A purchasing group of public vaccine institutes equips its filling halls by tender. Staff there carry nested syringe tubs between filler, inspection and packing by hand, which is tiring and brings people close to open product. The group needs a six-axis handling arm for cleanrooms, on its own stand, with a fork that carries three tubs at once. The same tool must lift loose cover sheets off the tubs. Stations stand all round the arm.

Everything is wiped with disinfectant and sometimes rinsed. Later tools are tendered separately, so the tool face must follow ISO 9409-1-40-4-M6. The stand goes on existing M20 floor anchors, 650 × 600 mm apart. The halls supply 400 V drive cabinets and air at 6 bar. After a stop, a technician must be able to free any single joint, and a power cut must not lose the arm's position.

The maker is a mid-sized machine builder with machining, gear-cutting, sheet-metal, welding and electronics shops. Foundries, forges, moulders, extruders, platers and bearing and drive makers supply it.

| Item | Target or limit |
|---|---|
| Volume | 400 a year |
| Load at the tool face | 20 kg |
| Tubs | three, rim 228 × 260 mm, 86 mm deep, 1.5 kg each |
| Middle of the tub row, from the base's axis | at least 1,650 mm, with tub undersides 600 to 1,400 mm above the floor |
| Turn about the base | ±180° |
| Joint speeds, base to tool | 175, 175, 175, 360, 360, 500°/s |
| Repeatability at the tubs | ±0.5 mm |
| Foot on the floor | at most 800 × 750 mm |
| Mass with stand and empty fork | at most 550 kg |
| Cleanliness | ISO 14644-1 class 7 |
| Price without cabinet | at most €45,000 |

**Design reasoning**

**How long the links must be**

The highest station sets the lengths. With tubs level, the wrist centre stands 315 mm above their undersides and 170 mm behind their middle. The shoulder is 945 mm above the floor and 150 mm ahead of the base's axis. At 1,400 mm the wrist is therefore 770 mm above the shoulder.

I take a lower arm of 900 mm and a forearm of 786 mm, set 150 mm above the elbow. Stretched, they span 1,700 mm, and the tubs reach 150 + √(1,700² − 770²) + 170 = 1,835 mm. A 700 mm lower arm would end at 1,607 mm and miss the target.

**What each joint has to hold**

The load case is the arm stretched out level, with 20 kg at the tool face and an 8 kg fork besides; for axis 4 the wrist is bent square. The needs below are estimates, to be confirmed on the first arm. Motor torque is rated torque times ratio, before losses.

| Axis | Ratio | Need, Nm | Motor gives, Nm | Axis rating, Nm | Motor rpm / limit |
|---|---|---|---|---|---|
| 1 | 134.8 | acceleration only | 1,617 | 1,200 | 3,930 / 4,800 |
| 2 | 156 | 1,340 | 1,872 | 1,490 | 4,550 / 4,800 |
| 3 | 161 | 442 | 563 | 450 | 4,700 / 5,000 |
| 4 | 58.3 | 50 | 82 | 70 | 3,500 / 4,500 |
| 5 | 51.0 | 46 | 71 | 62 | 3,060 / 4,500 |
| 6 | 48.6 | small | 68 | 25 | 4,050 / 4,500 |

Axes 1 to 3 use bought cycloidal reducers with their own main bearings. A balancing cylinder would relieve axis 2, but it adds joints and crevices to wipe. Axis 2 holds its load without one.

**Iron near the floor, aluminium near the tubs**

Each kilogram at the wrist costs axis 3 9.81 × 0.80 = 7.8 Nm, and only 8 Nm are spare. The large castings from the elbow onward are therefore aluminium A356.

Base, frame and lower arm are ductile iron. The lower arm is a hollow section of about 164 × 93 mm with 7 mm walls. Axis 2's peak of 3,600 Nm stresses it by only about 30 MPa, so stiffness decides. Under the static load it bends by roughly 0.5 mrad; in aluminium it would be about 1.2.

**Three wrist motors at the elbow**

Motors in the wrist would need fewer gears. But two motors of 1.7 kg there would ask about 23 Nm more of axis 3 than at the elbow, and their cables would twist with axis 4. All three motors therefore sit at the elbow and are of one type, which also serves the price.

Axis 4 runs through two spur stages. Axes 5 and 6 run through two hollow shafts, one inside the other, then through 15 mm drive shafts in the forearm and bevel gears in the wrist. The forearm turns in two angular-contact bearings, 120 × 150 mm, back to back. A 4 mm ring with twelve M5 screws holds them. At an estimated peak of 750 Nm the most loaded screw sees 4 × 750 / (12 × 0.162) = 1.5 kN.

Crossed-roller bearings carry axes 5 and 6, because one narrow bearing takes load from all sides.

**Hose and cable through the middle**

The tool needs an 8 mm vacuum hose and a 6 mm sensor cable. Outside the arm they would wrap round the wrist almost once and sweep over open tubs. Inside, they pass a 30 mm liner and the flange's 25 mm bore. They have 1,400 mm free to twist. The controller keeps axes 4 and 6 together within ±350°, which is 250° a metre.

**A full turn that still has a stop**

A fixed pin against a fixed lug would lose about 8° at each end. The pin therefore hangs on a dowel and tips by 21° before it locks in its pocket. The arm stops about a degree past the half turn, on either side.

**A fork for rims and cover sheets**

Four stainless tines stand 234 mm apart, which leaves gaps of 214 mm. Each 228 mm rim rests on 7 mm at either side, and neighbouring rims are 6 mm apart. An inner tine carries 15 N at 134 mm from the beam, or 2.3 MPa in its 20 × 16 mm section.

Six 34 mm suction cups hang from the beam for the cover sheets. The beam is an extrusion whose own bore feeds them. A 30° wedge brings the tubs' middle to 11 mm from axis 6, and with the forearm level the wrist bends by 60° instead of 90°.

**Shapes that suit 400 a year**

Castings of this size are too few for pressure dies, and welded shells would need long seams to grind smooth. Sand casting gives hollow, rounded links at a modest pattern cost. It asks for draft, about 1.5° on most walls, and 3 mm of stock on most machined faces.

Gears are 16MnCr5, cut and then case-hardened. Grinding the flanks afterwards reduces play but would be a costly step for over twenty gears. I keep it to the eight spur gears between motor 6 and the flange, where unground teeth would leave about 3 mrad of play, or 1.1 mm at the outer tub corner. They are cut with stock on their flanks and ground to 0.01 mm of play each. A ninth is ground with them, because axis 5 has the same offset gear. The other spur teeth are thinned for their growth in the quench. Sheet covers and retainers are laser-cut. The stand is a column of two bent stainless shells between two plates.

**Keeping oil in and water out**

There are five oil rooms: one for each reducer, the gear case and the wrist. Each has a fill and a drain plug. The forearm between gear case and wrist stays dry behind lip seals, and opening a plug there shows a weeping seal.

**Power, brakes and position**

The harness rises through the hollow reducer of axis 1. Motor 2 fills the middle of axis 2, so the harness passes the shoulder outside, in a conduit behind the frame and in a sleeve from there on. Each motor has a brake. One board has a release button for each joint, and another counts the resolvers' turns on a battery.

**Building and servicing**

Frame and reducer go onto the base, then the lower arm, then the elbow. Forearm, shafts and gear housing are joined on a bench and fitted as one unit. The wrist follows, then harness, oil and covers. The wrist motors come out under one rear cover. Two sleeves under the feet bring a replacement arm back to its place.

**Check against the brief**

- Load of 20 kg: not shown. At rest, with its centre at the tool face, axis 3 has under 2 % in hand by estimate, the tightest point of the arm. The parts beyond the elbow must be weighed, and lightened if with load and fork they ask more than 450 Nm; moving the load is to be tested.
- Three tubs: met at rest, 4.5 kg. A full-speed turn throws them outward at up to 2.02 × 3.05² = 19 m/s², with the arm stretched level, against 3 mm stops; the speed these allow has to be worked out. Cover sheets are lifted with the fork empty; the grip is to be tested.
- Tub distance: met, 1,835 mm against 1,650 at the highest station and more below it.
- Turn of ±180°: met. Over the stand the controller must end axis 2 at 140° instead of 155°, and over the connection box at 125°.
- Speeds: within each motor's speed limit for one axis at a time. Raising the stretched load at full speed takes 1,340 Nm × 3.05 rad/s = 4.1 kW from the 2.5 kW motor of axis 2, and 442 × 3.05 = 1.35 kW from the 1.1 kW motor of axis 3. Both are short overloads that the motors' torque curves must cover and that are to be tested. Axes 4 and 5 add to motor 6; with all three at full speed it would need 5,600 rpm against 4,500, so the controller must slow them.
- Repeatability of ±0.5 mm: missed. With its ground gears axis 6 keeps an estimated 2.2 mrad of play, which moves the outer tub corner, 377 mm away, by 0.8 mm. Axis 5 adds about 0.4 mm and axes 1 to 4 add theirs, which is more than the 1 mm between the limits. How to take up the rest has to be worked out, and the whole measured at the tubs; the model has nothing for it yet.
- Foot: met, 720 × 670 mm against 800 × 750, with holes for the M20 anchors at 650 × 600 mm. The pull on these is still to be calculated.
- Tool face: met, four M6 on a 40 mm circle and a 25 mm bore, as in ISO 9409-1-40-4-M6.
- Mass: met by estimate, 284 (arm) + 207 (stand) + 8 (fork) = 499 kg against 550; the arm alone could grow by 18 %.
- Cleanliness: to be tested. The outside conduit and the screw heads are the places to watch.
- Disinfectant and rinsing: not shown. The buyer must name the agents; the fork's bare aluminium and the zinc-coated screws may have to change.
- Joint release and position memory: provided, to be tested. Freeing axis 2 or 3 lets the arm drop; a prop for it isn't in the model yet.
- Price: not costed; quotes for castings and drives are needed. Sand castings, mostly unground gear flanks and one wrist motor type serve it.
- Volume of 400: the processes suit it.

One more weak spot: a half turn of axis 1 twists the 555 mm of harness in the base by 324° a metre. An air hose meant for 250, or screened resolver cable for the common 180, could fail early there. The hose, cables and single wires of this harness are therefore bought for 360° a metre. That leaves only a tenth in hand, so the harness must pass a life test before release.

design.py (build123d, millimetres) builds the pieces and their assembly, and ends with product, the parts list, where each made piece names the folder of its shop programs. Part 1 of 5:

FILE: design.py
"""Six-axis cleanroom handling arm with a hollow wrist, on its pedestal, with a fork for three syringe tubs."""

import math
from bisect import bisect
from collections import namedtuple
from contextlib import contextmanager
from functools import cache
from itertools import accumulate

from build123d import *


# A turned piece: (diameter, length) of each step outside and inside, from z = 0 upward, and the chamfer of its edges.
Round = namedtuple("Round", "outer inner edge", defaults=([], 0.5))
Spur = namedtuple("Spur", "module teeth start width shift play ground", defaults=(0, 0.025, False))  # play: its share of the backlash, once it is hard; ground: cut with stock on its flanks, and ground after the quench
Bevel = namedtuple("Bevel", "module teeth mate apex width shift")
Key = namedtuple("Key", "width length depth")
Motor = namedtuple("Motor", "size length flange spigot circle screw shaft nose")
Reducer = namedtuple("Reducer", "body flange output length seat thick circle count screw output_circle output_count")
Bearing = namedtuple("Bearing", "bore outside width")
Disc = namedtuple("Disc", "outside bore thick circle count screw")
# A machined feature, between two levels along the axis of its side; "at" lists its places on the other two axes.
Cut = namedtuple("Cut", "kind size top bottom at raw lead", defaults=([(0, 0)], 0, 0))


def ring(circle, count, start=0.0, centre=(0, 0)):
    """Evenly spaced places on a bolt circle."""
    turns = [math.radians(start + 360 * k / count) for k in range(count)]
    return [(centre[0] + circle / 2 * math.cos(t), centre[1] + circle / 2 * math.sin(t)) for t in turns]


def polar(radius, angle):
    return ring(2 * radius, 1, angle)[0]


def corner_angle(a, b, opposite):
    return math.degrees(math.acos((a * a + b * b - opposite * opposite) / (2 * a * b)))


def centres(a, b):
    return a.module * (a.teeth + b.teeth) / 2


def length_of(piece):
    return sum(length for _, length in piece.outer)


def rectangle(x0, x1, y0, y1, radius=0):
    return [(x0, y0, radius), (x1, y0, radius), (x1, y1, radius), (x0, y1, radius)]


# ---------------------------------------------------------------- Axes
SHOULDER_HEIGHT, SHOULDER_OFFSET = 445, 150
LOWER_ARM, ELBOW_OFFSET, FOREARM, FLANGE_REACH = 900, 150, 786, 135
POSE = (46, 51, 48, -39, -52, -8)
RANGES = ((-180, 180), (-95, 155), (-180, 75), (-400, 400), (-120, 120), (-400, 400))
SPEEDS = (175, 175, 175, 360, 360, 500)
SHOULDER = (SHOULDER_OFFSET, SHOULDER_HEIGHT)
ELBOW = (0, -ELBOW_OFFSET)
ARM_TOP = (0, LOWER_ARM)

# ---------------------------------------------------------------- Shop standards
STOCK, DRAFT = 3, 1.5
PRESS, SLIP = 0.02, 0.03  # interference between ground faces, and play of a pilot
RING_PRESS, CUP_PRESS = 0.012, 0.025  # of a bearing on an m5 journal, and of a needle bearing's drawn cup in its ground bore
SPIGOT_PLAY = 0.12  # of a milled bore round a reducer
DOWEL_POSITION, DOWEL_SLOT = 0.02, (6, 7)  # the zone of the gripper's dowel holes, and the slot for one dowel of each pair in the castings
END_PLAY = 0.05  # of a shaft between thrust washers
FLOAT = 0.4  # behind the floating bearing of each long shaft in the forearm
BACKLASH, PRESSURE_ANGLE = 0.01, 20  # the ground spur gears, the bevel gears, which shims set, and the bought centre gear are thinned by this much
QUENCH_GROWTH = 0.001
PITCH = {3: 0.5, 4: 0.7, 5: 0.8, 6: 1, 8: 1.25, 10: 1.5, 12: 1.75, 16: 2}
CLEAR = {3: 3.4, 4: 4.5, 5: 5.5, 6: 6.6, 8: 9, 10: 11, 12: 13.5, 16: 17.5}
CAP_HEAD = {3: (5.5, 2.5), 4: (7, 3), 5: (8.5, 4), 6: (10, 5), 8: (13, 6), 10: (16, 8), 12: (18, 10), 16: (24, 14)}  # ISO 4762
BUTTON_HEAD = {3: (5.7, 2), 4: (7.6, 2.5), 5: (9.5, 3), 6: (10.5, 4)}  # ISO 7380
PLUG, PLUG_PITCH, PLUG_LENGTH = 10, 1, 8  # DIN 908 M10x1
DRILL_POINT, JIG_POINT = 140, 118
MARK = 4  # two drilled marks face each other at the zero of each axis
GASKET, GASKET_GAP = 3, 2  # foam, free and fitted

# ---------------------------------------------------------------- Bought drives, bearings and seals
MAIN_MOTOR = Motor(110, 305, 14, 95, 130, 8, 24, 36)
ELBOW_MOTOR = Motor(80, 160, 9, 70, 90, 6, 19, 32)
WRIST_MOTOR = Motor(60, 125, 8, 50, 70, 4, 16, 14)
MOTOR_PILOT, PILOT_SEAT, PILOT_CORD = 2.5, 4, 2  # the O-ring under each pilot is squeezed by a quarter
REDUCER_1 = Reducer(200, 250, 170, 70, 47, 22, 226, 14, 10, 132, 9)
REDUCER_2 = Reducer(200, 238, 170, 80, 58, 24, 220, 16, 10, 120, 16)
REDUCER_3 = Reducer(150, 184, 125, 64, 50, 20, 168, 12, 8, 96, 12)
REDUCER_RATIOS = (36.75, 156, 161)
REDUCER_HOLLOW = 73
SPINDLE_BEARING = Bearing(120, 150, 16)
OUTER_SHAFT_BEARING = Bearing(65, 85, 10)
INNER_SHAFT_BEARING = Bearing(45, 68, 12)
PLATE_BEARING = Bearing(45, 58, 7)
CLUSTER_BEARING = Bearing(12, 28, 8)
DRIVE_BEARING = Bearing(15, 28, 7)
TIP_BEARING = Bearing(8, 22, 7)
PINION_BEARING = Bearing(20, 47, 14)  # a matched pair, back to back
PINION_SHIM = Bearing(37, 46.9, 0.5)  # DIN 988, chosen to set the backlash of the bend bevels
NEEDLE_BEARING = Bearing(12.03, 16, 10)
LAY_NEEDLES = Bearing(12.03, 18, 12)
TWIST_NEEDLES = Bearing(10.03, 14, 10)
TWIST_WASHER, LAY_WASHER = Bearing(10.1, 20, 1.5), Bearing(12.1, 20, 1)  # chosen in pairs to set the backlash of the twist bevels and the mitres
CROSS_BEARING = Bearing(12, 32, 15.9)
TILT_BEARING = Bearing(70, 86, 8)
FLANGE_BEARING = Bearing(40, 65, 10)
LINER_BUSH = Bearing(35.05, 39, 10)
BASE_SEAL = Bearing(250, 280, 15)
OUTPUT_SEALS = {REDUCER_2: Bearing(170, 190, 8), REDUCER_3: Bearing(125, 140, 8)}
TUBE_SEAL = Bearing(68, 85, 8)
SPINDLE_SEAL = Bearing(130, 160, 12)
LINER_SEAL = Bearing(35, 62, 7)
DRIVE_SEAL = Bearing(15, 24, 7)
TILT_SEAL = Bearing(75, 90, 8)
FLANGE_SEAL = Bearing(50, 62, 7)
REAR_SEAL = Bearing(35, 45, 6)
PLATE_SEAL = Bearing(35, 52, 6)  # its bore lets a sleeve reach the inner ring of the plate's bearing
LARGE_KEY, SMALL_KEY = Key(4, 8, 2.2), Key(2, 8, 1.2)  # DIN 6885 keys, in sizes that suit hollow shafts and pressed hubs

# ---------------------------------------------------------------- Pedestal (z = 0 is the robot's mounting face)
PEDESTAL_HEIGHT = 500
PEDESTAL_MIDDLE, PEDESTAL_TOP = 50, (590, 540, 45)
PEDESTAL_PLATE, SHELL_SHEET, SHELL_BEND = 15, 5, 8
COLUMN = (580, 530)
FLOOR_PLATE = (720, 670)
COLUMN_HEIGHT = PEDESTAL_HEIGHT - PEDESTAL_TOP[2] - PEDESTAL_PLATE
ANCHORS = [(x, y) for x in (-325, 325) for y in (-300, 300)]

# ---------------------------------------------------------------- Base
BASE_RADIUS, BASE_UNDERSIDE, BASE_SHOULDER = 212, 25, 135
NECK_RADIUS, NECK_TOP = 156, 176
DECK_UNDERSIDE, DECK = 113, 135
FOOT_CIRCLE, FOOT_HEIGHT = 520, 45
FEET = ring(FOOT_CIRCLE, 3)
FOOT = [(170, -66, 6), (291, -36, 30), (291, 36, 30), (170, 66, 6)]
GUIDE_SLEEVE = Round([(22 - SLIP, 20)], [(17, 20)], 1)
BOX_FACE, BOX_HALF, BOX_TOP = -305, 131, 190
BOX_MIDDLE = 108
BOX_ROOM = [(-96, 34, 8), (96, 34, 8), (121, 62, 8), (121, 154, 8), (96, 182, 8), (-96, 182, 8), (-121, 154, 8), (-121, 62, 8)]
BOX_SCREWS = [(y, BOX_MIDDLE + z) for y in (-114, 114) for z in (-65, 65)]
EARTH_AT, EARTH_FACE = (-70, 170), -280
EXTRA_STOPS = [polar(182, side * angle) for side in (1, -1) for angle in (30, 60, 90)]  # for stops that narrow axis 1
STOP_LUG, STOP_LUG_TOP = rectangle(-204, -150, -9.2, 9.2, 3), NECK_TOP - 2  # ends axis 1
BASE_DRAIN, BASE_DRAIN_FACE = (40, 144), -148
ZERO_LINE = 31  # of the marks on base and frame
BOTTOM_PLATE = Disc(328, 0, 2, 312, 6, 5)
CABLE_TUBE = Round([(96, 5), (TUBE_SEAL.bore - 3 * SLIP, 9), (64, 3.3), (TUBE_SEAL.bore - 3 * SLIP, 147.7)], [(58, 165)], 1)
TUBE_START, TUBE_COLLAR = DECK_UNDERSIDE - 5, (90, 269)  # the collar keeps wash water out of the base
TUBE_SCREWS = ring(84, 3)
BASE_CLAMP, BASE_CLAMP_SEAT = (-174, 0), 47
CLAMP_SPAN, CLAMP_HEIGHT, TRUNK_BORE, CLAMP_BORE = 40, 40, 26.5, 21.5
CLAMP_SEAT, TRUNK_SEAT = 20, 24

# Connection box: x across, y up, z = 0 on the outside of its panel
TRAY, TRAY_SHEET, TRAY_BEND, TRAY_SEAM = (256, 158, 52), 2, 2, 0.2
POWER_SOCKET, SIGNAL_SOCKET, USER_SOCKET, AIR_INLET = (-62, -30), (-32, 32), (-66, 32), (-96, 32)
POWER_CUTOUT = (82, 35)  # Han 16B
POWER_SCREWS = [(POWER_SOCKET[0] + x, POWER_SOCKET[1] + y) for x in (-51.5, 51.5) for y in (-16, 16)]
BOARD_THICK, BOARD_STAND = 1.6, 10
MEASURING_BOARD, MEASURING_AT = (108, 76), (52, -28)
BRAKE_BOARD, BRAKE_AT = (112, 46), (48, 42)
BOARD_HOLE_INSET = 4.5
BUTTON_PITCH, BUTTON_ROW, LAMP_AT = 15, 13, (46, 10)
MEMBRANE = (104, 18, 0.5)
EARTH_STUD = (-100, 5)
BATTERY_AT = (-62, 62)

# ---------------------------------------------------------------- Frame
FRAME_SEAT = DECK + REDUCER_1.seat
FRAME_RADIUS, FRAME_RIM, FRAME_FLOOR = 156, 300, 252
FRAME_NECK = [(196, -10, 146, -100, 100, 2.2), (245, -10, 168, -112, 122, 2.2), (296, -10, 210, -104, 116, 2.4), (345, 12, 246, -88, 52, 2.8), (395, 26, 268, -80, 18, 3), (440, 34, 268, -70, 6, 3)]
BARREL = [(0, 4), (120, 4, 6), (136, -36, 150), (143, -80, 150), (141, -112, 4), (0, -112)]
BOWL_RADIUS, MOTOR_2_FACE = 106, -8
ARM_SEAT, BARREL_END = -118, -112
PINION_1, CENTRE_GEAR = Spur(1.5, 30, 10, 16, play=0.08), Spur(1.5, 110, 83, 14)
PINION_1_BLANK = Round([(38, 10), (48, 16)], [(MAIN_MOTOR.shaft - 2 * PRESS, 26)])
MOTOR_1_AT = (-centres(PINION_1, CENTRE_GEAR), 0)
LOBE_HOLES = [(-175, y) for y in (-54, -18, 18, 54)]  # for clamping on the mill
# The base's lug tips the pin until it lies against its pocket, so that axis 1 ends a degree past a half turn either way
STOP_AT, STOP_SEAT, STOP_FACE = (184, 0), 241, 210
STOP_PIVOT, STOP_TILT, STOP_POCKET, STOP_DOWEL = 252, 21, (35, 45), Round([(12, 50)], [], 1)
STOP_PIN, STOP_DROP, STOP_RISE = 34, 100, 42
NOSE_SLOT, NOSE_SLOT_AT = (12, 36), (-17, 303)
TUB_DRAIN = (-53, 261)
STOP_SCREWS = [(STOP_AT[0], y) for y in (-32, 32)]
STAND_SHEET, STAND_BEND, SIDE_PLATE = 6, 8, 16
STAND_AT, STAND_ANGLE = (-38, 96), 140
STAND = (40, 36, 184)  # width, foot and height of the bracket over axis 1
STAND_CLAMP, STAND_SPAN = 153, 22
STAND_SCREWS = ring(STAND_SPAN, 2, STAND_ANGLE, STAND_AT)
SIDE_BRACKET, SIDE_SEAT = rectangle(-100, -44, -278, -104, 8), FRAME_RIM - 2
SIDE_SCREWS = [(-86, -116), (-56, -130)]
BUFFER_LUG = rectangle(-102, -42, 250, SIDE_SEAT + 5.5, 4)  # takes the blow of the lower arm from the bracket
SIDE_CLAMP, SIDE_DAMPER = (-72, -246), (-72, -170)
BUFFER_HEIGHT = 20

# ---------------------------------------------------------------- Lower arm
ARM_INNER, ARM_PARTING, ARM_OUTER, ARM_WALL = -115, -136, -218, 7
ARM_BEAM = [(30, -92, 88, -74, 12, 3.5), (110, -92, 84, -77, 14, 4.5), (200, -86, 78, -78, 15, 5.5), (350, -75, 77, -78, 15, 6), (550, -63, 72, -77, 15, 6), (740, -60, 63, -76, 14, 5.5), (820, -68, 68, -75, 13, 4.5), (880, -76, 76, -73, 12, 3.5)]
HUB_RADII = ((132, 96), (101, 84))
HUB_FLOOR = -140
HUB_OPENINGS = (148, 124)
HUB_COVERS = (Disc(178, 0, 2, 164, 6, 5), Disc(154, 0, 2, 140, 6, 5))
ARM_PAD = -118
ARM_HOLES = [(x, z) for z in (400, 460, 558) for x in (-8, 18)]
ARM_CLAMPS = (270, 610)
CABLE_COVER = (60, 42, 300)
CABLE_COVER_SCREWS = [(x, z) for x in (-43, 43) for z in (352, 528)]
ARM_LUG = 162
ARM_EARTH, ARM_BACK = (19, 352), -213.6
ARM_DAMPER_AT, ARM_DAMPER_FACE = (-174, 248), 79

# ---------------------------------------------------------------- Arm housing and gear case (x along axis 4)
MOTOR_3_FACE, COVER_RIM, PLATE_BACK, PLATE_FLOOR, CASE_SEAM, CASE_FRONT = -36, 125, 160, 174, 205, 302
ELBOW_RADIUS = 105
HOUSING_SIDE = [(164, 41, 3), (121, 41, 6), (-66, -126, 20), (-10, -215, 20), (126, -195, 8), (164, -166, 3)]
HOUSING_RIM = [(-60, -192, 9), (140, -192, 9), (140, 64, 9), (-6, 64, 9), (-60, 12, 9)]
HOUSING_FRONT = [(-60, -164, 9), (124, -164, 9), (124, 62, 9), (-6, 62, 9), (-60, 10, 9)]
MOTOR_WINDOW = [(-32.5, 9, 8), (-7, 31, 8), (50, 40, 8), (118, 40, 5), (118, -30, 8), (98, -92, 8), (34, -125, 5), (-32.5, -125, 5)]  # its slanted corner is the way by which the bar over it is fed
CASE_OUTLINE = [(122, 140, 14), (-42, 140, 30), (-122, 58, 30), (-122, -145, 36), (100, -145, 20), (122, -108, 20)]
CASE_ROOM = [(99, 117, 22), (-32, 117, 22), (-99, 52, 22), (-99, -122, 30), (84, -122, 16), (99, -96, 16)]
CASE_SCREWS = [(111, 129), (111, 44), (111, -45), (96, -129), (-10, -134), (-108, -120), (-111, -44), (-102, 62), (-36, 128), (28, 129)]
CASE_DOWELS = [(70, 129), (45, -134)]
CASE_SCREW_SEAT, NOTCH_ANGLES = 219, (45, 0, 0, -50, -90, -155, 180, 140, 105, 90)
PLATE_SCREWS = [(-86, 28), (-88, 0), (-86, -30), (-86, -58), (-80, -106), (-46, -110), (76, -112), (78, 50)]
PLATE_WASHER = Bearing(8.4, 16, 1.6)
PLATE_DOWELS = [(-100, 0), (60, -134)]
HARNESS_INLET, GLAND_CIRCLE = (118, -42), 46
# Two lugs carry buffers like the shoulder's, which the lower arm's flanks meet just past the ends of axis 3
ELBOW_OVERRUN, ELBOW_STOP_LINE = 3, -134
ELBOW_STOPS = ((-60.5, 162), (64.5, 122))  # each flank from the arm's middle line, and the buffer from axis 3
ELBOW_LUG, ELBOW_LUG_TOP = [(-25, 0, 5), (25, 0, 5), (19, 30, 8), (-5, 30, 8), (-25, 12, 8)], -156
ELBOW_PLUGS = [(62, -166), (10, -86)]
USER_OUTLET, OUTLET_FACE = (141, 96), -175
COVER_WALL = 4
# Facets of the rear cover, each through three points
COVER_FACETS = [
    ((123, 140, 64), (123, 140, -192), (92, 151, -70)),
    ((106, 148, 40), (78, 152, -180), (-24, 133, 38)),
    ((123, 0, 64), (123, 140, 64), (-24, 138, 39)),
    ((-23, 138, 39), (-61, 138, -162), (-64, -36, -162)),
    ((-61, 138, -162), (-9, 138, -211), (-9, -36, -211)),
    ((-9, 138, -211), (123, 138, -192), (123, -36, -192)),
    ((-26, 100, 38), (85, 22, 58), (-45, -36, -115)),
]
COVER_SCREWS = [(134, 58), (148, -84), (148, -160), (40, 59)]
COVER_SCREW_SEAT, FLUTE_RADIUS, FLUTE_REACH, FLUTE_ANGLES = 113, 16, 6, (45, 0, 0, 90)
VALVE, VALVE_AT = (34, 128, 58), (8, 105)
VALVE_SCREWS = [(VALVE_AT[0] + y, VALVE_AT[1]) for y in (-44, 44)]
FRONT_CLIP, SIDE_CLIP = (62, -110), (222, 22)
CASE_FLANGE = 238

# ---------------------------------------------------------------- Wrist drives
MOTOR_PINION, TWIST_MOTOR_PINION = Spur(1, 17, 34.5, 23.5), Spur(1, 17, 20, 12, ground=True)
INPUT_GEAR_5, INPUT_GEAR_6 = Spur(1, 153, 0, 10), Spur(1, 153, 3, 10, ground=True)
CLUSTER_WHEEL, CLUSTER_PINION, SPINDLE_GEAR = Spur(1, 102, 16, 10), Spur(1.25, 14, 50, 18, 0.3), Spur(1.25, 136, 0, 16, -0.3)
FRONT_GEAR, OFFSET_GEAR = Spur(1, 86, 0, 10), Spur(1, 52, 2, 10, ground=True)  # of the two front gears only that of axis 6 is ground
WRIST_PINION, BEND_WHEEL = Spur(1, 19, 9.5, 10), Spur(1, 57, 0, 10)
TWIST_PINION, TWIST_WHEEL = Spur(1, 35, 1, 7, ground=True), Spur(1, 41, 3, 7, ground=True)
LAY_PINION, FLANGE_GEAR = Spur(1.25, 14, 69 + END_PLAY, 17.5, 0.3, ground=True), Spur(1.25, 40, 0, 15.5, -0.3, ground=True)
PINION_LINE, LAY_LINE = 94, centres(LAY_PINION, FLANGE_GEAR)
MITRE, MITRE_LENGTH = Bevel(2, 18, 18, 24, 7.5, 0), 12
CROSS_SEAT = LAY_LINE + MITRE.apex
CROWN_FLOOR = CROSS_SEAT + CROSS_BEARING.width
BEND_PINION, CROWN = Bevel(2, 16, 50, 96.5, 14, 0.3), Bevel(2, 50, 16, 39, 14, -0.3)
TWIST_BEVEL, TWIST_CROWN = Bevel(1.5, 12, 32, 108 + END_PLAY, 6.5, 0.3), Bevel(1.5, 32, 12, PINION_LINE - CROWN_FLOOR, 6.5, -0.3)
CROWN_START = PINION_LINE - CROWN.apex
BEVEL_ADDENDUM, BEVEL_DEDENDUM = 0.8, 1  # stub teeth
MOTOR_5_AT = polar(centres(MOTOR_PINION, INPUT_GEAR_5), 3)
MOTOR_6_AT = polar(centres(MOTOR_PINION, INPUT_GEAR_6), -42)
MOTOR_4_AT = (0, -90)
CLUSTER_REACH = centres(CLUSTER_PINION, SPINDLE_GEAR)
CLUSTER_ANGLE = -90 - corner_angle(-MOTOR_4_AT[1], CLUSTER_REACH, centres(MOTOR_PINION, CLUSTER_WHEEL))
CLUSTER_AT = polar(CLUSTER_REACH, CLUSTER_ANGLE)
CLUSTER_SIDESTEP = 6.5  # the cluster goes in this far out of mesh, so that its front bearing passes the spindle gear
WRIST_MOTORS = [MOTOR_4_AT, MOTOR_5_AT, MOTOR_6_AT]
PINION_AT = (PINION_LINE, 0)
DRIVE_REACH = centres(FRONT_GEAR, OFFSET_GEAR)
DRIVE_SHAFTS = [polar(DRIVE_REACH, side * corner_angle(DRIVE_REACH, PINION_LINE, centres(WRIST_PINION, BEND_WHEEL))) for side in (1, -1)]
LAY_AT = (LAY_LINE, 0)

# Stations along axis 4
INNER_SHAFT_START, CLUSTER_START, OUTER_SHAFT_START, SPINDLE_GEAR_START, SPINDLE_START = 167, 166, 197, 217, 244
DRIVE_SHAFT_START, DRUM_WALL = 318, 348
DRIVE_SEAL_DEPTH, LINER_SEAL_DEPTH = 15, 20
LINER_START, LINER = 85, Round([(34.92, 347)], [(30, 347)], 0.8)  # h11 for its seals, with its coat
GUIDE_START, HOSE_GUIDE = -8, Round([(1.5 * IN, 96)], [(1.5 * IN - 2 * 1.2, 96)], 0.4)

# Turned blanks of the gears and shafts
MOTOR_PINION_BLANK = Round([(10 + PRESS, 18), (13, 16.5), (19, 23.5)])
TWIST_MOTOR_PINION_BLANK = Round([(10 + PRESS, 18), (13, 2), (19, 12)])
INPUT_GEAR_5_BLANK = Round([(155, 10)], [(60, 10)])
INPUT_GEAR_6_BLANK = Round([(52, 3), (155, 10)], [(45 + SLIP, 13)])
CLUSTER_WHEEL_BLANK = Round([(17, 2), (24, 14), (104, 10)], [(12 - PRESS, 26)], 0.3)
CLUSTER_SHAFT = Round([(12, 34), (15, 16), (20.75, 18), (15, 10), (12, 8)])
SPINDLE_GEAR_BLANK = Round([(171.75, 16), (128, 11), (85 - SLIP, 3)], [(78, 30)])
SPINDLE = Round([(120, 32), (130, 28), (206, 10), (160 - SLIP, 3)], [(85, 64), (79, 9)], 1)
OUTER_SHAFT = Round([(60 - SLIP, 3.85), (57, 2.15), (60 - SLIP, 10), (65, 44), (70, 41), (65, 22), (60 + 3 * PRESS, 11)], [(50, 134)])
INNER_SHAFT = Round([(45, 20), (48, 149), (45, 24)], [LINER_BUSH[1:], (37, 183)])
FRONT_GEAR_5_BLANK = Round([(88, 10)], [(60, 10)])
FRONT_GEAR_6_BLANK = Round([(88, 10), (52, 2)], [(45 - PRESS, 12)])
OFFSET_GEAR_BLANK = Round([(18, 2), (54, 10), (20, 16), (18, 2)], [(10 - PRESS, 30)], 0.3)
DRIVE_SHAFT = Round([(10, 30), (DRIVE_BEARING.bore, 332), (10, 23), (TIP_BEARING.bore, 7.5)])
WRIST_PINION_BLANK = Round([(17.5, 2), (16, 7.5), (21, 10)], [(10 - PRESS, 19.5)], 0.3)
TWIST_PINION_BLANK = Round([(18, 1), (37, 7), (15, 6)], [(10 - PRESS, 14)], 0.3)
BEND_WHEEL_BLANK = Round([(59, 10), (28, 4)], [(PINION_BEARING.bore - PRESS, 14)], 0.3)
TWIST_WHEEL_BLANK = Round([(18, 3), (43, 7)], [(8 - PRESS, 10)], 0.3)
NEEDLE_SEAT, SEAT_CLOSURE = TWIST_NEEDLES.outside - CUP_PRESS, 0.02  # the rear seat is ground wider by what the pressed bend wheel closes it
BEND_PINION_SHANK = Round([(PINION_BEARING.bore + RING_PRESS, 42), (28, 3.9)], [(NEEDLE_SEAT + SEAT_CLOSURE, TWIST_NEEDLES.width), (12.6, 40.3), (NEEDLE_SEAT, TWIST_NEEDLES.width)])
TWIST_SHAFT = Round([(8, 10), (10, 63.3 + END_PLAY), (19, 3), (15.1, 7.1)], [], 0.3)
MITRE_HUB = Round([(18, 0.5), (24, 3.6)], [(10 - PRESS, MITRE_LENGTH)], 0.2)
CROSS_SHAFT = Round([(10, MITRE_LENGTH), CROSS_BEARING[::2], (14, 10)], [], 0.3)
TWIST_CROWN_HUB = Round([(18, 1), (26, 4.5)], [(14 - PRESS, 10), (35, 4.2)], 0.3)
LAY_SHAFT = Round([(10, MITRE_LENGTH), (12, LAY_PINION.start - MITRE_LENGTH), (20.75, LAY_PINION.width)], [], 0.3)
CROWN_HUB = Round([(48 - SLIP, 10), (75, 5)], [(27, CROSS_SEAT - CROWN_START), CROSS_BEARING[1:], (70, 4), (72, 5.3)])
FLANGE_GEAR_BLANK = Round([(51.75, FLANGE_GEAR.width), (45, 5.5)], [(35 - PRESS, 21)])
GEAR_SCREWS, DRUM_SCREWS = ring(102, 8), ring(184, 8)
DRUM_DOWEL = ring(184, 1, 157.5)
SPINDLE_RETAINER = Disc(174, 142, 4, 162, 12, 5)  # holds the forearm's bearings against tilting
SPINDLE_SCREWS = ring(SPINDLE_RETAINER.circle, SPINDLE_RETAINER.count, CLUSTER_ANGLE + 180 / SPINDLE_RETAINER.count)  # the cluster stands midway between two of them

# ---------------------------------------------------------------- Forearm and wrist
DRUM_BACK, DRUM_FRONT, DRUM_RADII, WRIST_SEAM = 314, 432, (103, 88), 680
FOREARM_BEAM = [(325, 10, 96, -52, 52, 3), (380, 0, 104, -58, 58, 4), (430, 4, 110, -58, 58, 4.5), (470, 21, 116, -56, 56, 4.5), (556, 25, 128, -53, 53, 4), (630, 24, 131, -53, 53, 4), (660, 23, 132, -56, 56, 6), (683, 23, 132, -57, 57, 7)]
FOREARM_ROOM = [(385, 30, 84, -42, 42, 4), (430, 30, 100, -46, 46, 4), (470, 30, 108, -47, 44, 3), (545, 33, 119, -44, 43, 2.6), (600, 34, 120, -39, 39, 2), (662, 34, 120, -38, 38, 2)]
FOREARM_BOSS, FOREARM_BOSS_FACE = (668, 80), 59
FOREARM_HOLES = [(512, 46), (608, 46)]
FOREARM_PLUG = (476, 70)  # opens the dry hollow, where a weeping seal shows
DRUM_BOSS, DRUM_BOSS_ANGLE, EDGE_PAD = (368, 0), -24, rectangle(526, 544, 110, 131, 3)
CORE_CAP, CORE_CAP_SEAT = 30, WRIST_SEAM - 12  # closes the hole that the core leaves
WRIST_SCREWS = [(y, z) for y in (36, 119) for z in (-44, 44)]
WRIST_SCREW_SEAT = 662
WRIST_NOTCHES = [(WRIST_SCREW_SEAT - 25, y) for y in (31.5, 123.5)]
WRIST_DOWELS = [(36, 0), (58, 47)]
# The wrist housing and the tilt housing lie about the wrist centre
WRIST_BACK = WRIST_SEAM - FOREARM
WRIST_BLOCK = [(-109, 23, 132, -57, 57, 7), (-82, 25, 132, -57, 57, 6), (-68, 38, 131, -52, 52, 4.5), (-56, 48, 127, -43, 43, 4), (-40, 50, 123, -42, 42, 4), (-15, 52, 120, -46, 46, 4)]
WRIST_RADIUS, WRIST_INNER, WRIST_OUTER = 61, 46, 126
NECK_RIB, WRIST_PLUG, WRIST_PLUG_ANGLE, WRIST_PLUG_FACE = rectangle(-72, -24, 73, 83), (0, 88), 34, 64
WHEEL_FLOOR = -82.5
PINION_SHOULDER = WHEEL_FLOOR + 2 * PINION_BEARING.width + PINION_SHIM.width
PINION_RETAINER = [(24.5, -9, 8), (24.5, 9, 8), (7, 42, 4), (-7, 42, 4), (-24.5, 9, 8), (-24.5, -9, 8), (-7, -42, 4), (7, -42, 4)]
PINION_RETAINER_THICK, PINION_SCREW_SPAN = 3, 71
PINION_SCREWS = ring(PINION_SCREW_SPAN, 2, 90, PINION_AT)
TILT_SEAT = 57
TILT_RETAINER = Disc(100, 80, 2.5, 93, 12, 3)
WRIST_COVER = Round([(102 - 2 * SLIP, 2.2), (98, 3.3), (102 - 2 * SLIP, 2.5), (120, 13)], [(90, 11), (30, 4)], 0.5)
WRIST_COVER_BEVEL = (72, 4)  # diameter of the flat, height of the rim
WRIST_COVER_SCREWS, WRIST_COVER_PILOT, WRIST_COVER_SEAT = ring(111, 6, 30), 8, 11.5
CROSS_RETAINER = Disc(69, 27, 2, 59, 6, 5)
CROWN_SCREWS = ring(CROSS_RETAINER.circle, CROSS_RETAINER.count)
TILT_ARM = [(0, 12, 44, -30, 30, 4), (30, 16, 45, -30, 30, 4), (55, 18, 45, -27, 27, 4), (72, 18, 48, -28, 28, 3), (90, 18, 51, -30, 30, 2.5)]
RING_RADIUS, RING_BACK, RING_FLOOR, RING_SEAM = 55, 72, 80, 102
TRUNNION_RADIUS = 39
MITRE_FLOOR, MITRE_WALL = 13.5, MITRE.apex + LAY_WASHER.width
TILT_PLUG_FACE = -35  # drains the wrist, and lets the ram of the press reach the lay shaft's mitre
OIL_WAYS = [(30, z) for z in (-17, 17)]  # they lead past the lay shaft to the flange gear
CARRIER = Round([(86 - SLIP, 3), (110, 26)], [(81, 5), (65, 10), (58, 7), (62, 7)], 1)
CARRIER_SCREWS = ring(98, 6, 30)
GAUGE_SCREWS, GAUGE_ANGLE, GAUGE_FACE = [(-8, 12), (8, 12)], 49, 53  # they blank the seat of the calibration gauge
FLANGE_RETAINER = Disc(80, 57, 2, 72, 12, 3)
# ISO 9409-1-40-4-M6
TOOL_FLANGE = Round([(35, 9.4), (33, 1.6), (35, 21), (40, 10), (47, 1), (50, 20)], [(25, 63)])
TOOL_SCREWS, TOOL_DOWEL = ring(40, 4, 45), ring(40, 1, 90)

# ---------------------------------------------------------------- Gripper: x along its beam, y to the back, from the flange's middle
WEDGE, WEDGE_ANGLE, WEDGE_THICK, WEDGE_PILOT = (112, 70), 30, 26, 3
WEDGE_FACE = -WEDGE_THICK * math.cos(math.radians(WEDGE_ANGLE))
WEDGE_SCREWS = [(x, y) for x in (-44, 44) for y in (-38, -10)]
WEDGE_DOWELS = [(x, -24) for x in (-44, 44)]
WEDGE_HOLES = [(26, y) for y in (-50, 50)]
HEAD_PLATE, HEAD_PLATE_THICK = rectangle(-56, 56, -52, 73, 6), 10
HEAD_WINDOW = rectangle(-24, 24, -42, 12, 8)
BEAM, BEAM_LINE, BEAM_TOP = (730, 40, 33), 52, -127
BEAM_BORE, BORE_AT = PLUG - PLUG_PITCH, (-7, -22)
POSTS = [(-42, 7), (42, 7)]
POST_PILOT, POST_PILOT_LENGTH = 16, 4
POST = Round([(POST_PILOT - SLIP, POST_PILOT_LENGTH), (25, WEDGE_FACE - HEAD_PLATE_THICK - BEAM_TOP), (POST_PILOT - SLIP, POST_PILOT_LENGTH)])
TUB, TUB_PITCH, TUB_FRONT, TUB_WALL = (228, 260, 86), 234, -232, 1.5  # the rim is that of ISO 11040-7
TUB_STEP = (208, 240, 24)
TUB_BODY = (196, 228)
TINE = (20, 16, 307)
TINE_SLOT, TINE_SEAT = TINE[0] + 0.2, -3
TINE_TOP = TINE_SEAT + TINE[1]
TUB_STOP, TUB_STOP_AT = (12, 3), -282.5  # it stands between the round corners of two rims
TINES = [TUB_PITCH * (k - 1.5) for k in range(4)]
TINE_SCREWS = (-13, 13)
STATIONS = [TUB_PITCH * (k - 1) for k in range(3)]
CUPS = [side * x for side in (-1, 1) for x in (50, 204, 278)]
CUP, CUP_HEIGHT = 34, 30
VACUUM_PORT, FITTING_HEIGHT, SPLITTER_AT = -160, 27, 176


# ================================================================ Sketches and features
AXES = {"X": Vector(1, 0, 0), "Y": Vector(0, 1, 0), "Z": Vector(0, 0, 1)}
ALONG_Z = Plane(origin=(0, 0, 0), x_dir=(0, 0, 1), z_dir=(0, 1, 0))


def facing(side):
    return AXES[side[1]] * (1 if side[0] == "+" else -1)


def point_on(side, level, at):
    """The point at that level along the side's axis; "at" gives the other two coordinates."""
    point = list(at[:2])
    point.insert("XYZ".index(side[1]), level)
    return Vector(*point)


def seat_plane(side, level, at=(0, 0)):
    return Plane(origin=point_on(side, level, at), x_dir=AXES["Y" if side[1] == "X" else "X"], z_dir=facing(side))


def outline(corners, side="+Z", level=0):
    """A face through corners (u, v) or (u, v, radius), square to the side's axis."""
    face = Face(Wire.make_polygon([point_on(side, level, c) for c in corners]))
    for c in corners:
        if len(c) > 2 and c[2]:
            face = face.fillet_2d(c[2], [face.vertices().sort_by_distance(point_on(side, level, c))[0]])
    return face if face.normal_at().dot(facing(side)) > 0 else -face


def revolved(corners, axis="Z", at=(0, 0)):
    """A body of revolution from corners (radius, level) or (radius, level, fillet)."""
    with BuildPart() as part:
        revolve(outline(corners, "-Y"), Axis.Z)
    return part.part.solid().transform_shape(seat_plane("+" + axis, 0, at).reverse_transform)


def rod(diameter, start, end, axis="Z", at=(0, 0)):
    return Solid.make_cylinder(diameter / 2, abs(end - start), seat_plane("+" + axis, min(start, end), at))


def prism(corners, side, start, end, draft=0, edge=0):
    """An outline extruded toward the side, with draft and a rounded far edge."""
    with BuildPart() as part:
        extrude(outline(corners, side, start), abs(end - start), taper=draft)
        if edge:
            fillet(part.faces().sort_by(Axis((0, 0, 0), facing(side)))[-1].edges(), edge)
    return part.part.solid()


def hexagon(across, start, end, side="+Z", at=(0, 0)):
    return prism(ring(across / math.cos(math.pi / 6), 6, 0, at), side, start, end)


def blended(first, second, radius):
    """Two bodies as one, with a fillet where they meet."""
    both = first.fuse(second).solid()
    return both.fillet(radius, new_edges(first, second, combined=both))


def section(x, y0, y1, z0, z1, power, slope):
    """A full oval across X, widest at z = 0, whose halves lean in by the draft."""
    y, half, edges = (y0 + y1) / 2, (y1 - y0) / 2, []
    for high in (z1, z0):
        lean = slope * abs(high)
        turns = [k * math.pi / 400 for k in range(401)]
        rise = [math.sin(t) ** (2 / power) if 0 < k < 400 else 0 for k, t in enumerate(turns)]
        fine = [Vector(x, y + (half - lean * r) * math.copysign(abs(math.cos(t)) ** (2 / power), math.cos(t)), high * r) for t, r in zip(turns, rise)]
        run = [0, *accumulate((b - a).length for a, b in zip(fine, fine[1:]))]
        spots = [(bisect(run, run[-1] * k / 12) - 1, run[-1] * k / 12) for k in range(1, 12)]
        points = [fine[0], *(fine[i] + (fine[i + 1] - fine[i]) * ((s - run[i]) / (run[i + 1] - run[i])) for i, s in spots), fine[-1]]
        ways = [Vector(0, -lean, way * high).normalized() * (run[-1] / 12) for way in (1, -1)]
        edges.append(Edge.make_spline(points, ways, parameters=list(range(13)), scale=False))
    return Wire(edges)


def even(rows, count=20):
    """Rows at even steps, on curves through the given ones that never overshoot them."""
    steps = [math.hypot(b[0] - a[0], max(abs(v - u) for u, v in zip(a[1:5], b[1:5]))) for a, b in zip(rows, rows[1:])]
    rates = [[(v - u) / h for u, v in zip(a, b)] for a, b, h in zip(rows, rows[1:], steps)]
    slopes = [rates[0], *([2 * p * q / (p + q) if p * q > 0 else 0 for p, q in zip(a, b)] for a, b in zip(rates, rates[1:])), rates[-1]]
    out = []
    for i in range(count):
        s, k = i * sum(steps) / (count - 1), 0
        while k < len(steps) - 1 and s > steps[k]:
            s, k = s - steps[k], k + 1
        t, h = s / steps[k], steps[k]
        out.append([(1 + 2 * t) * (1 - t) ** 2 * a + t * (1 - t) ** 2 * h * p + t * t * (3 - 2 * t) * b + t * t * (t - 1) * h * q for a, b, p, q in zip(rows[k], rows[k + 1], slopes[k], slopes[k + 1])])
    return out


def flowing(rows, at=Plane.XY, wall=0):
    """A smooth body along X through rows (x, y0, y1, z0, z1, fullness), or the room inside its wall."""
    rows = even([(x, y0 + wall, y1 - wall, z0 + wall, z1 - wall, n) for x, y0, y1, z0, z1, n in rows])
    return Solid.make_loft([at * section(*row, math.tan(math.radians(2 * DRAFT))) for row in rows])


def thread_pitch(cut):
    return PLUG_PITCH if cut.kind == "port" else PITCH[cut.size]


def pilot_hole(cut):
    """Diameter and depth of the drill for a drilled, tapped or reamed hole."""
    depth = abs(cut.bottom - cut.top)
    if cut.kind in ("tap", "port"):
        return round(cut.size - thread_pitch(cut) + 0.01, 1), depth + 2.5 * thread_pitch(cut)
    return (cut.size - 0.2, depth + 1) if cut.kind == "ream" else (cut.size, depth)


def pad_radius(size):
    return 11 if min(size) > 34 else 5.5


@cache
def cutter(kind, size, depth, raw, lead):
    """What a feature takes away, from z = 0 downward."""
    if kind == "face":
        return Solid.make_box(3000, 3000, 60, Plane((-1500, -1500, -depth)))
    if kind == "pad":
        return prism(rectangle(-size[0] / 2, size[0] / 2, -size[1] / 2, size[1] / 2, pad_radius(size)), "-Z", 0, -depth)
    if kind == "slot":
        width, length, angle = size
        with BuildSketch() as slot:
            SlotOverall(length, width, rotation=angle)
        return Solid.extrude(slot.sketch.face(), (0, 0, -depth))
    r = size / 2
    if kind == "spigot":
        return revolved([(r - lead, 0), (r, -lead), (r, -depth), (raw / 2, -depth), (raw / 2, 0)])
    if kind in ("bore", "sink"):
        return revolved([(0, 0), *([(r + lead, 0), (r, -lead)] if lead else [(r, 0)]), (r, -depth), (0, -depth)])
    drill, deep = pilot_hole(Cut(kind, size, 0, depth))
    point = drill / 2 / math.tan(math.radians((JIG_POINT if kind == "blind" else DRILL_POINT) / 2))
    return revolved([(0, 0), (r, 0), (r, -depth), *([(drill / 2, -depth), (drill / 2, -deep)] if deep > depth else []), (0, -deep - point)])


def machining(sides, turn=(0, 0, 0)):
    """All that the machined features of a piece take away; those that are cut on the angle plate are turned."""
    return [Rot(*turn) * seat_plane(side, cut.top, at).location * cutter(cut.kind, cut.size, abs(cut.bottom - cut.top), cut.raw, cut.lead) for side, cuts in sides.items() for cut in cuts for at in cut.at]


def contour(steps, edge, inside=False):
    """(radius, z) along the steps of a turned piece, with its open edges chamfered; the flanks of grooves stay sharp."""
    sign, z, points = -1 if inside else 1, 0, []
    for k, (diameter, length) in enumerate(steps):
        breaks = []
        for other, beyond in ((k - 1, k - 2), (k + 1, k + 2)):
            drop = sign * (diameter - steps[other][0]) / 2 if 0 <= other < len(steps) else 2 * edge
            groove = 0 <= beyond < len(steps) and sign * (steps[beyond][0] - steps[other][0]) > 0 and steps[other][1] < 4
            breaks.append(min(edge, drop / 2) if drop >= 0.4 and not groove else 0)
        r = diameter / 2
        points += [(r - sign * breaks[0], z), (r, z + breaks[0]), (r, z + length - breaks[1]), (r - sign * breaks[1], z + length)]
        z += length
    return list(dict.fromkeys((round(r, 4), round(z, 4)) for r, z in points))


def profiles(piece):
    """The outside and the inside of a turned piece, both from z = 0 upward."""
    top, inside = round(length_of(piece), 4), contour(piece.inner, piece.edge, inside=True)
    if not inside:
        inside = [(0, 0), (0, top)]
    elif inside[-1][1] < top:
        floor = inside[-1][1]
        inside = [*inside[:-2], (piece.inner[-1][0] / 2, floor), (0, floor), (0, top)]
    return contour(piece.outer, piece.edge), inside


def turned(piece):
    outside, inside = profiles(piece) if isinstance(piece, Round) else piece
    return revolved([*outside, *inside[::-1]])


def thinning(gear):
    """What each tooth of a spur gear lacks in thickness, as ground or as the hob leaves it for the quench."""
    return BACKLASH if gear.ground else round(gear.play + QUENCH_GROWTH * gear.module * gear.teeth * math.tan(math.radians(PRESSURE_ANGLE)), 2)


def flank(module, teeth, shift, thinned, dedendum=1.25):
    """(radius, half the tooth's angle) along an involute flank, from root to tip."""
    pitch, pressure = module * teeth / 2, math.radians(PRESSURE_ANGLE)
    base, root, tip = pitch * math.cos(pressure), pitch - module * (dedendum - shift), pitch + module * (1 + shift)

    def involute(radius):
        angle = math.acos(min(base / radius, 1))
        return math.tan(angle) - angle

    half = (math.pi * module / 2 + 2 * shift * module * math.tan(pressure) - thinned) / 2 / pitch + involute(pitch)
    low = max(base, root)
    radii = [root] * (root < base - 0.05) + [low, (low + tip) / 2, tip]
    return [(radius, half - involute(radius)) for radius in radii]


def tooth_gaps(gear, thinned):
    """The ring round a spur gear's teeth, which the hob clears."""
    side, pitch, edges = flank(gear.module, gear.teeth, gear.shift, thinned), 360 / gear.teeth, []
    crest = side[-1][0] + 0.5
    for k in range(gear.teeth):
        rising, falling = ([polar(r, k * pitch + way * math.degrees(half)) for r, half in side] for way in (-1, 1))
        for points in (rising, falling):
            edges += [Edge.make_three_point_arc(*points[-3:]), Edge.make_line(points[-1], polar(crest, k * pitch))]
            edges += [Edge.make_line(*points[:2])] * (len(points) > 3)
        edges.append(Edge.make_line(falling[0], polar(side[0][0], (k + 1) * pitch - math.degrees(side[0][1]))))
    gaps = Face(Wire.make_circle(crest + 1), [Wire(edges)])
    return Solid.extrude(Pos(0, 0, gear.start) * gaps, (0, 0, gear.width))


def cone_angle(gear):
    return math.atan2(gear.teeth, gear.mate)


def cone_length(gear):
    return gear.module * math.hypot(gear.teeth, gear.mate) / 2


def on_cone(gear, height, across=0.0, share=1.0):
    """A point of a bevel gear: over its pitch cone, across a gap, and at a share of the way from the apex to the heel."""
    angle, length = cone_angle(gear), cone_length(gear)
    heel = Vector(length * math.sin(angle) + height * math.cos(angle), across, height * math.sin(angle) - length * math.cos(angle))
    return Vector(0, 0, gear.apex) + heel * share


def bevel_gap(gear):
    """(height over the pitch cone, half the width) of a gap at the heel, after Tredgold."""
    teeth = gear.teeth / math.cos(cone_angle(gear))
    side = flank(gear.module, teeth, gear.shift, BACKLASH, BEVEL_DEDENDUM)
    return [(r * math.cos(math.pi / teeth - half) - gear.module * teeth / 2, r * math.sin(math.pi / teeth - half) + BACKLASH / 4) for r, half in side]

def bevel_profiles(gear, hub):
    """The turned blank of a bevel gear: its hub, the heel, the tip cone and the toe."""
    toe = 1 - gear.width / cone_length(gear)
    tip, root = gear.module * (BEVEL_ADDENDUM + gear.shift), -gear.module * (1.35 - gear.shift)
    cone = [(round(p.X, 2), round(p.Z, 2)) for p in (on_cone(gear, root), on_cone(gear, tip), on_cone(gear, tip, 0, toe))]
    inside, back = contour(hub.inner, hub.edge, inside=True) or [(0, 0), (0, cone[2][1])], round(length_of(hub), 4)
    face = inside[-1][1]
    outside = [*contour(hub.outer, hub.edge)[:-2], (hub.outer[-1][0] / 2, back)]
    if gear.teeth > gear.mate:
        return [*outside, (cone[1][0], back), cone[1], (cone[2][0], face)], inside
    nose = on_cone(gear, tip, 0, (gear.apex - face) / (gear.apex - cone[1][1]))
    return [*outside, *([(cone[0][0], back)] if cone[0][0] > outside[-1][0] else []), cone[1], (round(nose.X, 2), face)], inside


def bevel_gaps(gear):
    """The gaps of a straight bevel gear; every line of their flanks runs to the apex."""
    side, rims = bevel_gap(gear), []
    for share in (0.88 - gear.width / cone_length(gear), 1.12):
        left, right = ([on_cone(gear, h, way * w, share) for h, w in side] for way in (-1, 1))
        over = [on_cone(gear, side[-1][0] + 1, way * (side[-1][1] + 0.5), share) for way in (-1, 1)]
        lines = [(left[0], right[0]), (left[-1], over[0]), over, (right[-1], over[1]), *([left[:2], right[:2]] if len(side) > 3 else [])]
        rims.append(Wire([*(Edge.make_line(*ends) for ends in lines), *(Edge.make_three_point_arc(*s[-3:]) for s in (left, right))]))
    gap = Solid.make_loft(rims, ruled=True)
    return [Rot(0, 0, (k + 0.5) * 360 / gear.teeth) * gap for k in range(gear.teeth)]


def keyway_reach(key, diameter):
    return round(diameter) / 2 - key.depth + key.width + 0.1


def keyway(key, hub):
    reach = keyway_reach(key, hub.inner[0][0])
    return prism(rectangle(0, reach, -key.width / 2, key.width / 2), "+Z", -1, 60)


def keyseats(key, seats):
    """Pockets for keys on the +x side of a shaft, each at (diameter, z)."""
    with BuildSketch(Plane.YZ) as slot:
        SlotOverall(key.length, key.width, rotation=90)
    return [Solid.extrude(Pos(d / 2 - key.depth, 0, z) * slot.sketch.face(), (key.depth + 0.5, 0, 0)) for d, z in seats]


def folded(path, thick, bend, side, start, end):
    """Sheet bent square along a path, which is its right-hand face."""
    ways = [(Vector(b) - Vector(a)).normalized() for a, b in zip(path, path[1:])]
    lefts = [Vector(-w.Y, w.X) * thick for w in ways]
    near, far = [(*path[0], 0)], [(*tuple(Vector(path[0]) + lefts[0])[:2], 0)]
    for k, corner in enumerate(path[1:-1]):
        left_turn = ways[k].cross(ways[k + 1]).Z > 0
        near.append((*corner, bend + thick * left_turn))
        far.append((*tuple(Vector(corner) + lefts[k] + lefts[k + 1])[:2], bend + thick * (not left_turn)))
    return prism([*near, path[-1], tuple(Vector(path[-1]) + lefts[-1])[:2], *far[::-1]], side, start, end)


def motor_screws(motor, at, turn=45):
    return ring(motor.circle, 4, turn, at)


def case_screws(reducer, at=(0, 0)):
    return ring(reducer.circle, reducer.count, 180 / reducer.count, at)


def output_screws(reducer, at=(0, 0)):
    return ring(reducer.output_circle, reducer.output_count, 0, at)


def disc_screws(disc, at=(0, 0)):
    return ring(disc.circle, disc.count, 30, at)


def hole_and_slot(side, top, bottom, pair):
    """For a pair of dowels: a reamed hole, and a short slot that points to it."""
    seen = seat_plane(side, top, pair[0]).to_local_coords(point_on(side, top, pair[1]))
    return Cut("slot", (*DOWEL_SLOT, math.degrees(math.atan2(seen.Y, seen.X))), top, bottom, pair[:1]), Cut("ream", DOWEL_SLOT[0], top, bottom, pair[1:])


def clamp_screws(at, across):
    """The two screws of a conduit clamp, side by side along the first (0) or the second (1) coordinate."""
    return [(at[0] + s * (not across), at[1] + s * across) for s in (-CLAMP_SPAN / 2, CLAMP_SPAN / 2)]


def board_holes(size, at=(0, 0)):
    return [(at[0] + x * (size[0] / 2 - BOARD_HOLE_INSET), at[1] + y * (size[1] / 2 - BOARD_HOLE_INSET)) for x in (-1, 1) for y in (-1, 1)]


# ================================================================ Castings: a skin, less its cored room, less the machining
BASE_CUTS = {
    "-Z": [
        Cut("face", 0, -STOCK, 0),
        Cut("bore", BOTTOM_PLATE.outside + 2, BASE_UNDERSIDE, BASE_UNDERSIDE + 3, raw=290),
        Cut("bore", 166, DECK_UNDERSIDE - STOCK, DECK_UNDERSIDE, raw=60),
        Cut("bore", TUBE_SEAL.bore, DECK_UNDERSIDE, DECK_UNDERSIDE + 3, raw=60, lead=1),
        Cut("bore", 14, BASE_UNDERSIDE, BASE_UNDERSIDE + 3, clamp_screws(BASE_CLAMP, 1)),
        Cut("drill", CLEAR[16], 0, FOOT_HEIGHT + STOCK + 1, FEET),
        Cut("bore", 22, 0, 11, FEET[1:], CLEAR[16], 0.5),
        Cut("tap", 5, BASE_UNDERSIDE + 3, BASE_UNDERSIDE + 13, disc_screws(BOTTOM_PLATE)),
        Cut("tap", 4, DECK_UNDERSIDE, DECK_UNDERSIDE + 9, TUBE_SCREWS),
        Cut("drill", CLEAR[6], BASE_UNDERSIDE + 3, BASE_CLAMP_SEAT + 1, clamp_screws(BASE_CLAMP, 1)),
    ],
    "+Z": [
        Cut("bore", 2 * NECK_RADIUS + 8, NECK_TOP + STOCK, NECK_TOP, raw=256),
        Cut("bore", BASE_SEAL.outside, NECK_TOP, NECK_TOP - BASE_SEAL.width, raw=256, lead=1),
        Cut("bore", REDUCER_1.body + 8, DECK + 5, DECK + 3, raw=60),
        Cut("bore", REDUCER_1.output + SPIGOT_PLAY, DECK + 3, DECK, raw=60, lead=0.5),
        Cut("bore", TUBE_SEAL.bore, DECK, DECK_UNDERSIDE - 1, raw=60, lead=0.5),
        Cut("bore", 34, FOOT_HEIGHT + STOCK, FOOT_HEIGHT, FEET, CLEAR[16]),
        Cut("drill", CLEAR[12], DECK, DECK_UNDERSIDE - 1, output_screws(REDUCER_1)),
    ],
    "-X": [
        Cut("face", 0, BOX_FACE - 6, BOX_FACE),
        Cut("bore", 20, EARTH_FACE - STOCK, EARTH_FACE, [EARTH_AT]),
        Cut("tap", 6, BOX_FACE, BOX_FACE + 12, BOX_SCREWS),
        Cut("tap", 5, EARTH_FACE, EARTH_FACE + 12, [EARTH_AT]),
    ],
    "-Y": [
        Cut("bore", 16, BASE_DRAIN_FACE - 12, BASE_DRAIN_FACE, [BASE_DRAIN]),
        Cut("drill", 7, BASE_DRAIN_FACE, -116, [BASE_DRAIN]),
        Cut("port", PLUG, BASE_DRAIN_FACE, BASE_DRAIN_FACE + 10, [BASE_DRAIN]),
    ],
}
BASE_JIG = {
    "+Z": [Cut("tap", 10, BASE_SHOULDER, DECK_UNDERSIDE - 8, EXTRA_STOPS)],
    "-Z": [Cut("drill", 8.5, BASE_UNDERSIDE, BASE_UNDERSIDE + 12, EXTRA_STOPS)],
    "+Y": [Cut("blind", MARK, NECK_RADIUS - 2, NECK_RADIUS - 5, [(ZERO_LINE, NECK_TOP - 6)])],
}


@cache
def base_skin():
    with BuildPart() as foot:
        add(prism(FOOT, "+Z", BASE_UNDERSIDE, BASE_SHOULDER - 8, 4))
        add(prism([(196, BASE_SHOULDER - 4), (268, FOOT_HEIGHT + STOCK), (320, FOOT_HEIGHT + STOCK), (320, BASE_SHOULDER)], "+Y", -90, 90), mode=Mode.SUBTRACT)
        add(prism([(150, -36), (330, -26), (330, 26), (150, 36)], "+Z", FOOT_HEIGHT + STOCK, BASE_SHOULDER, -3), mode=Mode.SUBTRACT)
        add(prism(FOOT, "-Z", BASE_UNDERSIDE, -STOCK, DRAFT))
    with BuildPart() as skin:
        add(prism(rectangle(BOX_FACE - 6, -140, -BOX_HALF - 2, BOX_HALF + 2), "+Z", BASE_UNDERSIDE, BOX_TOP, 1.2))
        fillet(skin.edges().filter_by(Axis.X).group_by(Axis.Z)[-1], 8)
        add(revolved([(0, BASE_SHOULDER), (214, BASE_SHOULDER, 8), (218, BOX_TOP + 1), (0, BOX_TOP + 1)]), mode=Mode.SUBTRACT)
        add(revolved([(0, BASE_UNDERSIDE), (BASE_RADIUS, BASE_UNDERSIDE), (BASE_RADIUS - 3, BASE_SHOULDER, 10), (NECK_RADIUS + 1, BASE_SHOULDER, 8), (NECK_RADIUS, NECK_TOP + STOCK), (0, NECK_TOP + STOCK)]))
        add(prism(STOP_LUG, "+Z", BASE_SHOULDER - 5, STOP_LUG_TOP, DRAFT))
        with PolarLocations(0, len(FEET)):
            add(foot.part)
    return skin.part


@cache
def base_room():
    """Under the deck, round the reducer and through the rear box."""
    ceiling = DECK_UNDERSIDE - STOCK
    with BuildPart() as room:
        add(prism(BOX_ROOM, "+X", BOX_FACE - 12, -170))
        add(rod(450, 0, BOX_TOP), mode=Mode.SUBTRACT)
        add(prism(rectangle(EARTH_AT[0] - 7, EARTH_AT[0] + 7, EARTH_AT[1] - 7, BOX_TOP, 6), "+X", EARTH_FACE - 2, EARTH_FACE + 22), mode=Mode.SUBTRACT)
        add(revolved([(0, 10), (146, 10), (146, 44, 4), (166, 44, 4), (174, 35, 4), (203, 35, 6), (201, ceiling, 6), (166, ceiling, 6), (152, 126, 6), (98, 126, 6), (84, ceiling, 3), (30, ceiling), (30, DECK + 5), (130, DECK + 5, 6), (131, 185), (0, 185)]))
        add(prism(rectangle(-98, 98, BASE_CLAMP_SEAT, ceiling - 0.5, 12), "-X", -160, -250))
        add(prism(rectangle(-215, -156, -36, 36, 8), "+Z", BASE_UNDERSIDE, BASE_CLAMP_SEAT), mode=Mode.SUBTRACT)
    return room.part


def make_base():
    with BuildPart() as base:
        add(base_skin())
        add(base_room(), mode=Mode.SUBTRACT)
        add(machining(BASE_CUTS) + machining(BASE_JIG), mode=Mode.SUBTRACT)
    return base.part


CASE_2_SEAT = ARM_SEAT + REDUCER_2.seat
LEVEL_PLUG, FILL_PLUG, FILL_FACE = (0, 230), (20, 62), FRAME_FLOOR + 1  # the oil of axis 1 stands 8.5 up the teeth of the centre gear
SHOULDER_PLUGS = [(SHOULDER_OFFSET, SHOULDER_HEIGHT + z) for z in (72, -90)]
FRAME_CUTS = {
    "-Z": [
        Cut("face", 0, FRAME_SEAT - STOCK, FRAME_SEAT),
        Cut("bore", REDUCER_1.body + SPIGOT_PLAY, FRAME_SEAT, FRAME_SEAT + 25, raw=184, lead=1),
        Cut("bore", TUBE_SEAL.outside, 236, 236 + TUBE_SEAL.width, raw=72, lead=0.5),
        Cut("pad", (56, 94), STOP_SEAT - 14, STOP_SEAT, [(STOP_AT[0] + 5, 0)]),
        Cut("pad", STOP_POCKET, STOP_SEAT, STOP_PIVOT + STOP_RISE + 2, [STOP_AT]),
        Cut("tap", REDUCER_1.screw, FRAME_SEAT, FRAME_SEAT + 20, case_screws(REDUCER_1)),
        Cut("tap", 6, STOP_SEAT, STOP_SEAT + 15, STOP_SCREWS),
    ],
    "-Y": [
        Cut("bore", REDUCER_2.flange + 4, CASE_2_SEAT - STOCK, CASE_2_SEAT, [SHOULDER], 190),
        Cut("bore", REDUCER_2.body + SPIGOT_PLAY, CASE_2_SEAT, CASE_2_SEAT + 23, [SHOULDER], 190, 1),
        Cut("tap", REDUCER_2.screw, CASE_2_SEAT, CASE_2_SEAT + 18, case_screws(REDUCER_2, SHOULDER)),
        Cut("bore", 20, -FRAME_RADIUS, 2 - FRAME_RADIUS, [LEVEL_PLUG]),
        Cut("drill", 7, 2 - FRAME_RADIUS, -86, [LEVEL_PLUG]),
        Cut("port", PLUG, 2 - FRAME_RADIUS, 12 - FRAME_RADIUS, [LEVEL_PLUG]),
    ],
    "+Y": [
        Cut("bore", 164, MOTOR_2_FACE + STOCK, MOTOR_2_FACE, [SHOULDER], 86),
        Cut("bore", MAIN_MOTOR.spigot, MOTOR_2_FACE, MOTOR_2_FACE - PILOT_SEAT, [SHOULDER], 86, 0.5),
        Cut("tap", 8, MOTOR_2_FACE, MOTOR_2_FACE - 18, motor_screws(MAIN_MOTOR, SHOULDER)),
        Cut("bore", 18, MOTOR_2_FACE + STOCK + 1, MOTOR_2_FACE, SHOULDER_PLUGS[1:]),
        Cut("sink", 14, FRAME_RADIUS - 6, 120, [TUB_DRAIN]),
        Cut("sink", 10, FRAME_RADIUS - 1, FRAME_RADIUS - 11, [(ZERO_LINE, 199)]),
        Cut("drill", 7, MOTOR_2_FACE, -38, SHOULDER_PLUGS),
        Cut("port", PLUG, MOTOR_2_FACE, MOTOR_2_FACE - 10, SHOULDER_PLUGS),
    ],
    "+Z": [
        Cut("pad", (120, 120), FRAME_FLOOR + STOCK, FRAME_FLOOR, [MOTOR_1_AT]),
        Cut("bore", MAIN_MOTOR.spigot, FRAME_FLOOR, FRAME_FLOOR - PILOT_SEAT, [MOTOR_1_AT], lead=0.5),
        Cut("bore", 56, FRAME_FLOOR - PILOT_SEAT, 214, [MOTOR_1_AT]),
        Cut("tap", 8, FRAME_FLOOR, FRAME_FLOOR - 20, motor_screws(MAIN_MOTOR, MOTOR_1_AT)),  # two open into the gear room; their screws are set in thread sealant
        Cut("bore", 66, FRAME_FLOOR + 5, FRAME_FLOOR, [STAND_AT]),
        Cut("pad", (74, 110), SIDE_SEAT + 6, SIDE_SEAT, [(SIDE_CLAMP[0], -150)]),
        Cut("bore", 20, FRAME_FLOOR + STOCK + 1, FILL_FACE, [FILL_PLUG]),
        Cut("port", PLUG, FILL_FACE, FILL_FACE - 16, [FILL_PLUG]),
        Cut("tap", 6, FRAME_FLOOR, FRAME_FLOOR - 12, STAND_SCREWS),
        Cut("tap", 6, SIDE_SEAT, SIDE_SEAT - 11, SIDE_SCREWS),
    ],
    "+X": [
        Cut("pad", NOSE_SLOT, STOP_FACE + 20, STOP_FACE - 4, [NOSE_SLOT_AT]),
        Cut("bore", 18, STOP_FACE + 4, STOP_FACE, [(0, STOP_PIVOT)]),
        Cut("ream", 12, STOP_FACE, STOP_FACE - length_of(STOP_DOWEL), [(0, STOP_PIVOT)]),
    ],
}
FRAME_JIG = {"+Z": [Cut("drill", 8.5, FRAME_RIM - 3, 196, LOBE_HOLES)], "-X": [Cut("blind", MARK, 8, 11, [(BARREL_END + 8, SHOULDER_HEIGHT)])]}
